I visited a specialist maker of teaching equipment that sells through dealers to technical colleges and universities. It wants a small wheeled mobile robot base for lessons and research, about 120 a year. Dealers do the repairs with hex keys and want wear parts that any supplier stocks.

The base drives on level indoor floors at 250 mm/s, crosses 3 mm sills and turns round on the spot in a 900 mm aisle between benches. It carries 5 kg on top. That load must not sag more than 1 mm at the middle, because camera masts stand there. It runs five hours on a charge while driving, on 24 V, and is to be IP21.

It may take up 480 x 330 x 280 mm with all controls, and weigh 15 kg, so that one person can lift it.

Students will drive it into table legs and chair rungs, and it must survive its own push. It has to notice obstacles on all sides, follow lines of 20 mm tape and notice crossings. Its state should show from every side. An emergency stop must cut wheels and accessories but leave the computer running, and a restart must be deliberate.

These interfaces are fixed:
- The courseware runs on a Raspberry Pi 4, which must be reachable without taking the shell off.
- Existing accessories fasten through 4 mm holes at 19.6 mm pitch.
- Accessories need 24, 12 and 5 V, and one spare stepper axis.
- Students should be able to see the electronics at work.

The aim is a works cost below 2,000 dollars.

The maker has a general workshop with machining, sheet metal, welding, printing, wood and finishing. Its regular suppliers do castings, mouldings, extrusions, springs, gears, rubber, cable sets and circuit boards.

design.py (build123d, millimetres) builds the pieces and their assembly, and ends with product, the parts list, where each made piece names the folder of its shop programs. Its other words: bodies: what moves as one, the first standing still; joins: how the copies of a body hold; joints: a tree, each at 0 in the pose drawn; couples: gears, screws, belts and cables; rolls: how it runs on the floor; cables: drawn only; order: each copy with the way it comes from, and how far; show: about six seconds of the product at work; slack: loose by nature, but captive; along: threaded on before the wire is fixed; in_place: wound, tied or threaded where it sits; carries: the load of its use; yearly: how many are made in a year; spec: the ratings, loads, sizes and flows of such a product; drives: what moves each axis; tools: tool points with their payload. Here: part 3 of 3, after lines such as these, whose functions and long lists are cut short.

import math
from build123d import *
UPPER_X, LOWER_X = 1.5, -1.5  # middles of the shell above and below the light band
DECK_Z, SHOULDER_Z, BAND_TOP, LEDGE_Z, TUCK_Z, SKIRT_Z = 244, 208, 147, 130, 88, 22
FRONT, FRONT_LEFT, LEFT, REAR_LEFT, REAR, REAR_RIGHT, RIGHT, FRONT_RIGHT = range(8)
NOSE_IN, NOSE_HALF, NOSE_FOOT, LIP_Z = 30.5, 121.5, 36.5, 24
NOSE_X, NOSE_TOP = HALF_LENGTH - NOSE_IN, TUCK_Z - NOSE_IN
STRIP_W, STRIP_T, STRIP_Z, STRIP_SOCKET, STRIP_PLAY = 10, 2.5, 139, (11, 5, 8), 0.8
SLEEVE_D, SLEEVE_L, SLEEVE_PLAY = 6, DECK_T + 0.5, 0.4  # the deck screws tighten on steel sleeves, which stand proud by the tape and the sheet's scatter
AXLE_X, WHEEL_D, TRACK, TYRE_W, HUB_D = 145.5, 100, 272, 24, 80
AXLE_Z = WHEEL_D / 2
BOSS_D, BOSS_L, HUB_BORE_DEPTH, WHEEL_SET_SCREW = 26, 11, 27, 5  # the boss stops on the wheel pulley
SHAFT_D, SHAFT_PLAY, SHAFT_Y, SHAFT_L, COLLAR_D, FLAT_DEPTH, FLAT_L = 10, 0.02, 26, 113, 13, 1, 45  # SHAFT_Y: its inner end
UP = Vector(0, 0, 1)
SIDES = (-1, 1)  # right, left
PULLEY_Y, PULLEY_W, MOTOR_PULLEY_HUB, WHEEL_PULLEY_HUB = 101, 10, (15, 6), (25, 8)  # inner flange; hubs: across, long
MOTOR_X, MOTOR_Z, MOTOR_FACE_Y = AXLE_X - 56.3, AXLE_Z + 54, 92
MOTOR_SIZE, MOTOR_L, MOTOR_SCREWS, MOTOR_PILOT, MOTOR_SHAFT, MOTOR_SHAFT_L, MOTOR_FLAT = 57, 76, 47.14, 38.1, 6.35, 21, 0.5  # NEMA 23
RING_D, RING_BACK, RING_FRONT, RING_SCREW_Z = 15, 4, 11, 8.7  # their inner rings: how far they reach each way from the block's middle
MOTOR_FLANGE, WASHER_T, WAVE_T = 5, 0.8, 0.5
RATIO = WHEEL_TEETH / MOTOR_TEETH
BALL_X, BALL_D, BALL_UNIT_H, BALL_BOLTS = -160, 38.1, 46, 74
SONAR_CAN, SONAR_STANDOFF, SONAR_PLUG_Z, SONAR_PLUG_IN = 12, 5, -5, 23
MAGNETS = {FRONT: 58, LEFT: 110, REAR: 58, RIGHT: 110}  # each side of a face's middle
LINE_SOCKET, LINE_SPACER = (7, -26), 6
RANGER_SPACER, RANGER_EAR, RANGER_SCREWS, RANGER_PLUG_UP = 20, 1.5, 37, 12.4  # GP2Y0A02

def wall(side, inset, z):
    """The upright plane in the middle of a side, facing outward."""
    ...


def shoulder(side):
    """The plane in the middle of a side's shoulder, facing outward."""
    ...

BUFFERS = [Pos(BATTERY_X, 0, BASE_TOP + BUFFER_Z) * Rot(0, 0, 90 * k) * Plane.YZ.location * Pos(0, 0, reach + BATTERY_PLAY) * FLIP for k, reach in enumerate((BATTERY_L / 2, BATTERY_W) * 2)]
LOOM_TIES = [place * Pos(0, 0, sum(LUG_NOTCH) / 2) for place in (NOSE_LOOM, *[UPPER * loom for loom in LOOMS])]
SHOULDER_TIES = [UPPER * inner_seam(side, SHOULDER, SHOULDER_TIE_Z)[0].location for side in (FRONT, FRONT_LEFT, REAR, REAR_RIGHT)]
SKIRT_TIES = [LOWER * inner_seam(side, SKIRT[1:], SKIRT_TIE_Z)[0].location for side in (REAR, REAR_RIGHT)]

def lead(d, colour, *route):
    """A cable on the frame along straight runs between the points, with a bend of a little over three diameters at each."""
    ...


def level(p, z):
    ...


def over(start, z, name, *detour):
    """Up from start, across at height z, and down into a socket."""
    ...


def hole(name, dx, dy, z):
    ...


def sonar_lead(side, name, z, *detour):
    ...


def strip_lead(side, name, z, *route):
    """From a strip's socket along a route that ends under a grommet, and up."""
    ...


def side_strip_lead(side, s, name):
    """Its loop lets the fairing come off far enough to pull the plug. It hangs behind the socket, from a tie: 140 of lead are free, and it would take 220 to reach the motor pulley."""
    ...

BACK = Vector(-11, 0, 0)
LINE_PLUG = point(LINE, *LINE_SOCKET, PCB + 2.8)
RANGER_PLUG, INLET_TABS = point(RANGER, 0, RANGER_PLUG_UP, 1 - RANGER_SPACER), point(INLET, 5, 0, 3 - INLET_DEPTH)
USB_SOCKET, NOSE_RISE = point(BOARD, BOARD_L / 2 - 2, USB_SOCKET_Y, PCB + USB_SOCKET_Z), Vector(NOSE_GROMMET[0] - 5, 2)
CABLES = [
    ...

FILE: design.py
    sonar_lead(REAR_RIGHT, "rear right sonar", 192, (-160, -74)),
    sonar_lead(RIGHT, "right sonar", 195),
    sonar_lead(FRONT_RIGHT, "front right sonar", 218, (168, -74)),
    strip_lead(FRONT, "front strip", 227, hole("front", 5, 1.5, STRIP_Z)),

    strip_lead(REAR, "rear strip", 196, (-175, 0, STRIP_Z), hole("rear right", -5, 2, STRIP_Z)),
    side_strip_lead(RIGHT, -1, "right strip"),
    side_strip_lead(LEFT, 1, "left strip"),
    lead(3, "yellow", RANGER_PLUG, level(RANGER_PLUG, 90), *over(hole("front", 4, -4, 115), 221, "ranger")),
    lead(4, "grey", LINE_PLUG, LINE_PLUG + 2 * BACK, (136, 6, 34), level(NOSE_RISE, 52), level(NOSE_RISE, 102), *over(hole("front", -5, 0, 132), 215, "line")),
]


# ================================================================ product
def made(name, material, finish):
    return {name: {"folder": name.lower().replace(" ", "_"), "material": material, "finish": finish}}


def standard(bought, *names, **more):
    return {name: {"bought": bought, **more} for name in names}


def unit(name, bought, material, finish, grams, *threads):
    return {name: {"bought": bought, "material": material, "finish": finish, "grams": grams, **({"threads": list(threads)} if threads else {})}}


def thread(d, pitch, start, end, male=False):
    return {"male": male, "d": d, "pitch": pitch, "from": list(start), "to": list(end)}


def each(name, count, group=0):
    """The names of count copies: the first so many, or a later group of so many."""
    return [f"{name}-{group * count + k + 1}" for k in range(count)]


def put(copies, way=None, travel=30):
    step = {"put": [copies] if isinstance(copies, str) else copies}
    return step if way is None else {**step, "from": [round(v, 4) for v in way], "travel": travel}


def group(name, first, *steps):
    return {"group": name, "steps": [put(first), *steps]}


def joined(copies, to, how):
    return [[copy, to, how] for copy in copies]


def outward(side):
    return wall(side, 0, 0).z_dir


def drive_steps(k, s, name):
    """One side's axle, motor, belt, wheel, guard and nose bracket. The blocks line themselves up on their shaft before they are bolted against the dowels."""
    n, out = k + 1, Vector(0, s, 0)
    block = lambda j: [f"Pillow block-{2 * k + j}", f"Bearing ring-{2 * k + j}"]
    return [group(f"{name} axle", f"Half shaft-{n}", put(block(1), -out, 30), put(block(2), out, 80), put(each("Bearing set screw", 2, k), -UP, 10),
                  put(f"Shaft spacer-{n}", out, 60), put(f"Wheel pulley-{n}", out, 55), put(f"Wheel pulley set screw-{n}", -UP, 15)),
            put(f"@{name} axle", -UP, 60), put(each("Bearing bolt", 4, k), -UP),
            group(f"{name} motor", f"Motor bracket-{n}", put(each("Motor bracket nut", 4, k), UP, 10), put(each("Motor nut", 4, k), out, 10), put([f"Motor case-{n}", f"Motor rotor-{n}"], -out, 70),
                  put(each("Motor screw", 4, k), -out, 90), put(f"Motor pulley-{n}", out, 25), put(f"Motor pulley set screw-{n}", UP, 12)),
            put(f"@{name} motor", UP, 100), {"put": [f"Belt-{n}"], "in_place": "wound"},  # the closed belt is slipped over the pulleys while the motor is still loose
            put(each("Tension screw", 4, k), -UP, 20),
            group(f"{name} wheel", f"Wheel hub-{n}", {"put": [f"Tyre-{n}"], "in_place": "poured"}), put(f"@{name} wheel", out, 40), put(f"Wheel set screw-{n}", -UP, 15),
            put(f"{name.title()} belt guard-1", -UP, 60), put(each("Guard screw", 2, k), out, 40),
            group(f"{name} nose support", f"{name.title()} nose bracket-1", put(f"Nose nut-{n}", UP, 10)), put(f"@{name} nose support", (1, 0, 0), 65), put(f"Nose bracket screw-{n}", -UP)]


def ties(name, places, k=0):
    return [put(f"{name}-{n + 1}", -Plane(places[n]).x_dir, 15) for n in (2 * k, 2 * k + 1)]


def end_fairing(k, name, side, welded, below, *fittings):
    return [group(f"{name} fairing", f"{name} upper panel-1", put(each("Fairing standoff", 2, k), -UP, 15), *ties("Shoulder tie", SHOULDER_TIES, k), put(f"{name} lower panel-1", -UP, 30), *welded,
                  put(f"End strip-{k + 1}", outward(side), 70), put(f"End diffuser-{k + 1}", outward(side)),
                  *[put(f"Corner diffuser-{2 * k + j + 1}", outward((side + turn) % 8)) for j, turn in enumerate((-1, 1))], *fittings),
            put(f"@{name} fairing", outward(side), 90), *below, put(each("Fairing screw", 2, k), UP, 20)]


def side_fairing(k, name, side):
    return [group(f"{name} fairing", f"Side upper panel-{k + 1}", put(f"{name} lower panel-1", -UP, 30), put(f"Side strip-{k + 1}", outward(side)), put(f"Side diffuser-{k + 1}", outward(side))),
            put(f"@{name} fairing", outward(side), 50), put(each("Skirt screw", 2, k), outward(side), 15)]


GREY, LIT = "#55565a paint", "#4a3cff plastic"
BRIGHT = "stainless steel"
MOTOR = "stepper motor NEMA 23, 57 x 76, 2.8 A, 1.13 ohm, 1.89 N m, 6.35 shaft with flat"
BLOCK = "pillow block bearing KP000, 10 mm bore, sealed"
BALL_UNIT = "ball transfer unit, 38.1 mm ball, two-hole flange, for ball-down use, 50 kg"
BARREL = thread(22, 1, (0, 0, 0), (0, 0, -12), male=True)
NAMED_SIDES = list(zip(range(2), SIDES, ("right", "left")))
CONTROL_WAY = shoulder(REAR).z_dir
FAIRINGS = [("Front upper panel-1", "Front lower panel-1"), ("Side upper panel-2", "Left lower panel-1"), ("Rear upper panel-1", "Rear lower panel-1"), ("Side upper panel-1", "Right lower panel-1")]
SHELF_TIES = each("Loom tie", len(LOOM_TIES))[1:] + each("Lead tie", 2)
WHEEL_SPEED = round(math.degrees(250 / (WHEEL_D / 2)))  # 250 mm/s
MOTOR_PEAK, MOTOR_RUNNING, BELT_EFFICIENCY = 1.05, 0.7, 0.95  # N m from rest and at 143 rpm, with the drivers set to 1.56 A rms

product = {
    "name": "Mobile robot base",
    "yearly": 120,
    "pieces": {
        **{name: entry for end in ("Front upper", "Front lower", "Rear upper", "Rear lower", "Side upper", "Right lower", "Left lower") for name, entry in made(f"{end} panel", "steel DC01", GREY).items()},
        **made("Shoulder tie", "steel DC01", GREY), **made("Skirt tie", "steel DC01", GREY),
        **made("Lower chassis", "steel DC01", GREY), **made("Intermediate chassis", "steel DC01", GREY),
        **made("Motor bracket", "steel DC01", "zinc steel"), **made("Ball bracket", "steel DC01", "zinc steel"), **made("Battery strap", "steel DC01", "zinc steel"),
        **made("Right nose bracket", "steel DC01", "zinc steel"), **made("Left nose bracket", "steel DC01", "zinc steel"),
        **made("Line bumper", "steel DC01", GREY), **made("Inlet plate", "steel DC01", "zinc steel"),
        **{name: entry for piece in ("Right belt guard", "Left belt guard", "Deck bearer") for name, entry in made(piece, "aluminium 5052-H32", GREY).items()},
        **made("Battery pad", "foam", "black foam"), **made("Battery buffer", "foam", "black foam"),
        **made("Lower column", "aluminium 6063-T6", "aluminium"), **made("Upper column", "aluminium 6063-T6", "aluminium"),
        **made("Deck", "acrylic", "#48484a plastic"),
        **made("Side diffuser", "acrylic", LIT), **made("End diffuser", "acrylic", LIT), **made("Corner diffuser", "acrylic", LIT),
        **made("Wheel hub", "aluminium 6063-T6", "aluminium"), **made("Half shaft", "steel C45", "steel"),
        **made("Tyre", "foam", "black rubber"),  # expanded polyurethane
        **made("Control board", "FR4", "green plastic"), **made("Line board", "FR4", "black plastic"),
        **unit("Motor case", MOTOR, "steel", "black paint", 690),
        **unit("Motor rotor", MOTOR, "steel", "steel", 340),
        **unit("Motor pulley", "timing pulley 3GT, 16 teeth, 6.35 bore", "aluminium", "aluminium", 7, thread(3, 0.5, (MOTOR_PULLEY_HUB[0] / 2, 0, -3), (MOTOR_SHAFT / 2, 0, -3))),
        **unit("Wheel pulley", "timing pulley 3GT, 48 teeth, 10 bore", "aluminium", "aluminium", 58, thread(WHEEL_SET_SCREW, 0.8, (WHEEL_PULLEY_HUB[0] / 2, 0, -4), (SHAFT_D / 2, 0, -4))),
        **unit("Belt", "timing belt 255-3GT-9", "rubber", "black rubber", 6),
        **unit("Pillow block", BLOCK, "zinc", "zinc", 55),
        **unit("Bearing ring", BLOCK, "steel", "steel", 14, thread(3, 0.5, (RING_D / 2, 0, RING_SCREW_Z), (SHAFT_D / 2, 0, RING_SCREW_Z))),
        **unit("Ball housing", BALL_UNIT, "steel", "zinc steel", 200), **unit("Ball", BALL_UNIT, "steel", "chrome", 227),
        **unit("Shaft spacer", "steel spacer ring 14 x 10.2 x 6", "steel", "zinc steel", 3),
        **unit("Battery", "LiFePO4 battery 12 V 5 Ah, 90 x 70 x 101, with built-in BMS protection and thermistor", "ABS", "black plastic", 680),
        **unit("Fuse holder", "fuse holder with 10 A mini blade fuse", "PA6", "black plastic", 12),
        **unit("Brake resistor", "wirewound resistor 2.2 ohm 50 W in an aluminium case, size HS50", "aluminium", "#b08d3c paint", 32),
        **unit("Stepper driver", "digital stepper driver DM332T, 10 to 30 V, 3.2 A peak, half current at rest", "aluminium", "black paint", 100),
        **unit("Computer", "single-board computer Raspberry Pi 4 B, 5 V 3 A", "FR4", "green plastic", 50),
        **unit("Speaker", "speaker 45 mm, 8 ohm 0.5 W", "steel", "black paint", 28),
        **standard("ultrasonic sensor module HC-SR04 with an upright socket, 5 V, 20 to 4000 mm", "Sonar", material="aluminium", finish="aluminium", inside="#7c7e84 paint", grams=9),
        **unit("Infrared ranger", "infrared distance sensor GP2Y0A02, 5 V, 200 to 1500 mm", "ABS", "dark grey plastic", 5),
        **unit("Reflex sensor", "reflective optical sensor TCRT5000", "PC", "black plastic", 0.3),
        **unit("Side strip", "RGB LED strip 12 V 2 W, 10 wide, self-adhesive, straight, with a 4-pole socket", "silicone", LIT, 9),
        **unit("End strip", "RGB LED strip 12 V 2 W, 10 wide, self-adhesive, laid round two corners, with a 4-pole socket", "silicone", LIT, 9),
        **unit("Stop button", "emergency stop switch 22 mm, 30 mm mushroom, latching, 2 NC, keyed barrel, 24 V 10 A", "PA6", "#c81414 plastic", 35, BARREL),
        **unit("Selector switch", "selector switch 22 mm, three positions, keyed barrel, 24 V 10 A", "PA6", "black plastic", 30, BARREL),
        **unit("Start button", "push button switch 22 mm, momentary, 1 NO, keyed barrel, 24 V 3 A", "PA6", "green plastic", 25, BARREL),
        **unit("Control nut", "panel nut M22 x 1", "PA6", "black plastic", 2, thread(22, 1, (0, 0, 0), (0, 0, 4))),
        **unit("Supply inlet", "panel socket, locking, two poles, 24 V 20 A, square flange", "PA6", "#28508c plastic", 14),
        **unit("Grommet", "rubber grommet for a 20 hole in 1.5 sheet", "rubber", "black rubber", 1),
        **unit("Nose grommet", "rubber grommet for a 20 hole in 2 sheet", "rubber", "black rubber", 1),
        **standard("cable tie 2.5 x 100", "Loom tie", material="PA6", finish="black plastic", grams=0.3, flexible=True),
        **standard("cable tie 2.5 x 60", "Lead tie", material="PA6", finish="black plastic", grams=0.2, flexible=True),
        **unit("Deck sleeve", f"steel spacer sleeve {SLEEVE_D} x 4.3 x {SLEEVE_L}", "steel", "zinc steel", 0.6),
        **unit("Sonar standoff", "self-clinching standoff M2 x 5, for a 4.2 hole", "steel", "zinc steel", 0.4, thread(2, 0.4, (0, 0, SONAR_STANDOFF), (0, 0, 0))),
        **unit("Line board spacer", "round threaded spacer M3 x 6, male and female", "aluminium", "aluminium", 0.6,
               thread(3, 0.5, (0, 0, 0), (0, 0, LINE_SPACER - 1)), thread(3, 0.5, (0, 0, LINE_SPACER), (0, 0, LINE_SPACER + 5), male=True)),
        **unit("Ranger spacer", "round threaded spacer M3 x 20, tapped through", "aluminium", "aluminium", 1.7, thread(3, 0.5, (0, 0, 0), (0, 0, RANGER_SPACER))),
        **unit("Tension screw", "socket cap screw M4 x 8 with captive wave and plain washers (SEMS)", "steel", "blackened steel", 2, thread(4, 0.7, (0, 0, 0), (0, 0, WASHER_T + WAVE_T - 8), male=True)),
        **standard("MAGNET 12x3", "Magnet"),
        **standard("CLINCH M3", "Speaker nut", "Resistor nut", "Line board nut"),
        **standard("CLINCH M4", "Ball bracket nut", "Fuse holder nut", "Strap nut", "Skirt nut", "Guard nut", "Motor bracket nut", "Motor nut", "Driver nut", "Nose bracket nut", "Nose nut"),
        **standard("CLINCH M5", "Ball unit nut"), **standard("CLINCH M6", "Bearing nut"),
        **standard("STANDOFF M2.5x8", "Computer standoff"), **standard("STANDOFF M3x10", "Board standoff", "Fairing standoff"), **standard("ISO2338 4x8", "Bearing dowel"),
        **standard("ISO4762 M2x6", "Sonar screw"), **standard("ISO4762 M2.5x6", "Computer screw"),
        **standard("ISO4762 M4x8", "Ball bracket screw", "Nose bracket screw", "Strap screw", "Fuse holder screw", "Driver screw"),
        **standard("ISO4762 M4x10", "Motor screw"), **standard("ISO4762 M4x12", "Base screw", "Chassis screw", "Column screw"),
        **standard("ISO4762 M5x8", "Ball unit screw"), **standard("ISO4762 M6x12", "Bearing bolt"),
        **standard("ISO7380 M3x6", "Speaker screw", "Board screw", "Fairing screw"), **standard("ISO7380 M3x6", "Line board screw", "Ranger screw", finish=BRIGHT),
        **standard("ISO7380 M4x8", "Skirt screw", finish=BRIGHT), **standard("ISO7380 M4x10", "Nose screw", finish=BRIGHT), **standard("ISO7380 M4x16", "Deck screw", finish=BRIGHT),
        **standard("ISO7380 M4x8", "Guard screw"), **standard("ISO7380 M3x8", "Resistor screw"),
        **standard("ISO10642 M3x12", "Inlet screw", finish=BRIGHT),
        # Set screws, the screws of motors, bearings and ball unit, and the sensors' spacers go in with medium threadlocker.
        **standard("ISO4026 M3x3", "Bearing set screw"), **standard("ISO4026 M3x5", "Motor pulley set screw"),
        **standard("ISO4026 M5x8", "Wheel pulley set screw", "Wheel set screw"),
    },
    "bodies": {
        "frame": ["Lower chassis-1"],
        **{f"{name} wheel": [f"{piece}-{k + 1}" for piece in ("Half shaft", "Shaft spacer", "Wheel hub", "Tyre", "Wheel set screw", "Wheel pulley", "Wheel pulley set screw")]
           + each("Bearing ring", 2, k) + each("Bearing set screw", 2, k) for k, s, name in NAMED_SIDES},
        **{f"{name} rotor": [f"{piece}-{k + 1}" for piece in ("Motor rotor", "Motor pulley", "Motor pulley set screw")] for k, s, name in NAMED_SIDES},
        "ball": ["Ball-1"],
    },
    "joins": [
        # Clinch nuts and standoffs: the press makes the sheet flow into their undercut, which is drawn plain
        *joined(each("Bearing nut", 8) + each("Ball bracket nut", 4) + ["Fuse holder nut-1"] + each("Speaker nut", 2) + each("Skirt nut", 6), "Lower chassis-1", "press"),
        *joined(each("Nose bracket nut", 2) + each("Driver nut", 2, 2) + each("Bearing dowel", 4) + each("Guard nut", 4) + each("Resistor nut", 2), "Lower chassis-1", "press"),
        *[[f"Nose nut-{k + 1}", f"{name.title()} nose bracket-1", "press"] for k, s, name in NAMED_SIDES],
        *joined(each("Driver nut", 4) + each("Board standoff", 8) + each("Computer standoff", 4) + each("Sonar standoff", 16), "Intermediate chassis-1", "press"),
        *[join for k in range(2) for join in joined(each("Motor bracket nut", 4, k) + each("Motor nut", 4, k), f"Motor bracket-{k + 1}", "press")],
        *joined(each("Ball unit nut", 2), "Ball bracket-1", "press"), *joined(each("Strap nut", 2), "Battery strap-1", "press"), *joined(each("Line board nut", 3), "Front lower panel-1", "press"),
        *joined(each("Fairing standoff", 2), "Front upper panel-1", "press"), *joined(each("Fairing standoff", 2, 1), "Rear upper panel-1", "press"),
        *[[upper, lower, "weld"] for upper, lower in FAIRINGS],
        *joined(each("Shoulder tie", 2), "Front upper panel-1", "weld"), *joined(each("Shoulder tie", 2, 1), "Rear upper panel-1", "weld"), *joined(each("Skirt tie", 2), "Rear lower panel-1", "weld"),  # spot welds
        *joined(each("Magnet", 8), "Intermediate chassis-1", "glue"),
        *[join for k, (upper, lower) in enumerate(FAIRINGS) for join in joined(each("Magnet", 2, k), upper, "magnet")],
        *joined(["End strip-1", "End diffuser-1", *each("Corner diffuser", 2)], "Front lower panel-1", "glue"),  # acrylic foam tape, as for all strips and diffusers
        *joined(["End strip-2", "End diffuser-2", *each("Corner diffuser", 2, 1)], "Rear lower panel-1", "glue"),
        *joined(["Side strip-1", "Side diffuser-1"], "Right lower panel-1", "glue"), *joined(["Side strip-2", "Side diffuser-2"], "Left lower panel-1", "glue"),
        *joined(each("Deck bearer", 2) + each("Deck sleeve", 4), "Deck-1", "glue"),  # the bearers by thin acrylic foam tape, the sleeves by neutral silicone
        ["Loom tie-1", "Lower chassis-1", "tie"], *joined(SHELF_TIES, "Intermediate chassis-1", "tie"),
        *joined(each("Reflex sensor", 5), "Line board-1", "solder"),
        *joined(["Battery pad-1", *each("Battery buffer", 4)], "Battery strap-1", "glue"),
        *[[f"Tyre-{n}", f"Wheel hub-{n}", "overmould"] for n in (1, 2)],
    ],
    "joints": [
        *[{"name": f"{name} wheel", "type": "hinge", "on": "frame", "moves": f"{name} wheel", "at": [AXLE_X, s * TRACK / 2, AXLE_Z], "axis": [0, 1, 0]} for k, s, name in NAMED_SIDES],
        *[{"name": f"{name} rotor", "type": "hinge", "on": "frame", "moves": f"{name} rotor", "at": [MOTOR_X, s * MOTOR_FACE_Y, MOTOR_Z], "axis": [0, 1, 0]} for k, s, name in NAMED_SIDES],
        {"name": "rear ball", "type": "ball", "on": "frame", "moves": "ball", "at": [BALL_X, 0, BALL_D / 2], "axis": [0, 1, 0], "slack": True},
    ],
    "couples": [{"follows": f"{name} rotor", "drive": f"{name} wheel", "between": [f"Motor pulley-{k + 1}", f"Wheel pulley-{k + 1}"], "belt": f"Belt-{k + 1}"} for k, s, name in NAMED_SIDES],
    # The reserve for sills and towing is that of a slope of 10 degrees: laden, 0.95 N m a wheel, rolling drag included, and 0.2 more to reach full speed in half a second.
    "drives": [{"joint": f"{name} wheel", "by": [f"Motor case-{k + 1}", f"Motor rotor-{k + 1}"], "speed": WHEEL_SPEED,
                "rated": round(MOTOR_RUNNING * RATIO * BELT_EFFICIENCY, 1), "peak": round(MOTOR_PEAK * RATIO * BELT_EFFICIENCY, 1)} for k, s, name in NAMED_SIDES],
    "rolls": {"along": [1, 0, 0], "wheels": [[f"{name} wheel", f"Tyre-{k + 1}"] for k, s, name in NAMED_SIDES] + [["rear ball.turn", "Ball-1"]]},
    "tools": [{"on": "Deck-1", "at": [UPPER_X, 0, DECK_Z], "payload_kg": 5}],
    "carries": [{"on": ["Deck-1"], "newtons": 50}],
    "cables": CABLES,
    "order": [  # in painted pieces the clinch parts go in before the powder, with their threads plugged; here they follow it
        put("Lower chassis-1"),
        put(each("Bearing nut", 8) + each("Ball bracket nut", 4) + each("Nose bracket nut", 2), UP, 10),
        put(["Fuse holder nut-1"] + each("Speaker nut", 2) + each("Resistor nut", 2) + each("Driver nut", 2, 2) + each("Bearing dowel", 4), -UP, 10),
        *[put(each("Skirt nut", 2, k), -outward(side), 10) for k, side in enumerate((RIGHT, LEFT, REAR))],
        *[put(each("Guard nut", 2, k), (0, -s, 0), 10) for k, s, name in NAMED_SIDES], put("Nose grommet-1", UP, 10),
        *[step for k, s, name in NAMED_SIDES for step in drive_steps(k, s, name)],
        put(each("Lower column", 4), UP), put(each("Base screw", 4), -UP),
        group("rear support", "Ball bracket-1", put(each("Ball unit nut", 2), UP, 10), put(["Ball housing-1", "Ball-1"], -UP), put(each("Ball unit screw", 2), -UP)),
        put("@rear support", -UP, 40), put(each("Ball bracket screw", 4), -UP, 50),
        put(["Speaker-1", "Fuse holder-1", "Brake resistor-1", "Stepper driver-3", "Battery-1"], UP, 100), put("Battery-2", UP, 100),
        put([*each("Speaker screw", 2), *each("Resistor screw", 2), *each("Driver screw", 2, 2), "Fuse holder screw-1"], UP),
        group("strap", "Battery strap-1", put(each("Strap nut", 2), UP, 10), put("Battery pad-1", -UP, 85),
              *[put(f"Battery buffer-{k + 1}", Plane(place).z_dir, 10) for k, place in enumerate(BUFFERS)]),
        put("@strap", UP, 100), put(each("Strap screw", 2), -UP),
        group("electronics", "Intermediate chassis-1", put(each("Driver nut", 4) + each("Board standoff", 8) + each("Computer standoff", 4), -UP, 15),
              *[put(each("Sonar standoff", 2, side), -outward(side), 8) for side in range(8)], put(each("Grommet", 4), UP, 10),
              *[put(each("Magnet", 2, k), outward(side), 10) for k, side in enumerate(MAGNETS)],
              *[put(copies, outward(side), 20) for side in range(8) for copies in (f"Sonar-{side + 1}", each("Sonar screw", 2, side))],
              put(each("Upper column", 4), UP), put(each("Column screw", 4), -UP),
              put([*each("Stepper driver", 2), "Control board-1", "Computer-1"], UP, 90), put(each("Driver screw", 4) + each("Board screw", 8) + each("Computer screw", 4), UP, 40)),
        put("@electronics", UP, 40), put(each("Chassis screw", 4), UP),
        group("line sensor", "Line board-1", put(each("Reflex sensor", 5), -UP, 10)),
        group("range sensor", "Infrared ranger-1", put(each("Ranger spacer", 2), outward(FRONT)), put(each("Ranger screw", 2, 1), outward(REAR), 15)),
        *end_fairing(0, "Front", FRONT, [], [put("Line bumper-1", outward(FRONT), 70), put(each("Nose screw", 2), -UP, 15)], put(each("Line board nut", 3), UP, 10),
                     put("@range sensor", outward(REAR)), put(each("Ranger screw", 2), outward(FRONT), 15),
                     put(each("Line board spacer", 3), -UP, 10), put("@line sensor", -UP, 20), put(each("Line board screw", 3), -UP, 20)),
        *end_fairing(1, "Rear", REAR, ties("Skirt tie", SKIRT_TIES), [put(each("Skirt screw", 2, 2), outward(REAR), 15)],
                     put(["Selector switch-1", "Stop button-1", "Start button-1"], CONTROL_WAY, 45), put(each("Control nut", 3), -CONTROL_WAY, 40)),
        {"put": ["Loom tie-1", *SHELF_TIES], "in_place": "tied"},
        *side_fairing(0, "Right", RIGHT), *side_fairing(1, "Left", LEFT),
        group("top", "Deck-1", put(each("Deck bearer", 2), -UP), put(each("Deck sleeve", 4), UP, 10), put("Supply inlet-1", UP, 35), put("Inlet plate-1", -UP), put(each("Inlet screw", 2), UP, 20)),
        put("@top", UP, 40), put(each("Deck screw", 4), UP, 25),
    ],
    "show": [{"light": True, "seconds": 0.5}, {"move": {"roll": 500}, "seconds": 2.25}, {"seconds": 0.5}, {"move": {"roll": 0}, "seconds": 2.25}, {"light": False, "seconds": 0.5}],
    # IP21 is asked for but missed: the holes in the deck and the lower chassis and the gap round the deck are open, and their covers have still to be worked out
    "spec": {"size": [425, 294, 246], "grams": 13200, "volts": 24, "run_hours": 5, "ip": 21,
             "loads": [{"on": "Front lower panel-1", "newtons": 120, "way": [-1, 0, 0], "at": [LOWER_X + NOSE_X, 0, NOSE_FOOT + 2]}]},  # its own push from rest, against a chair rung
}
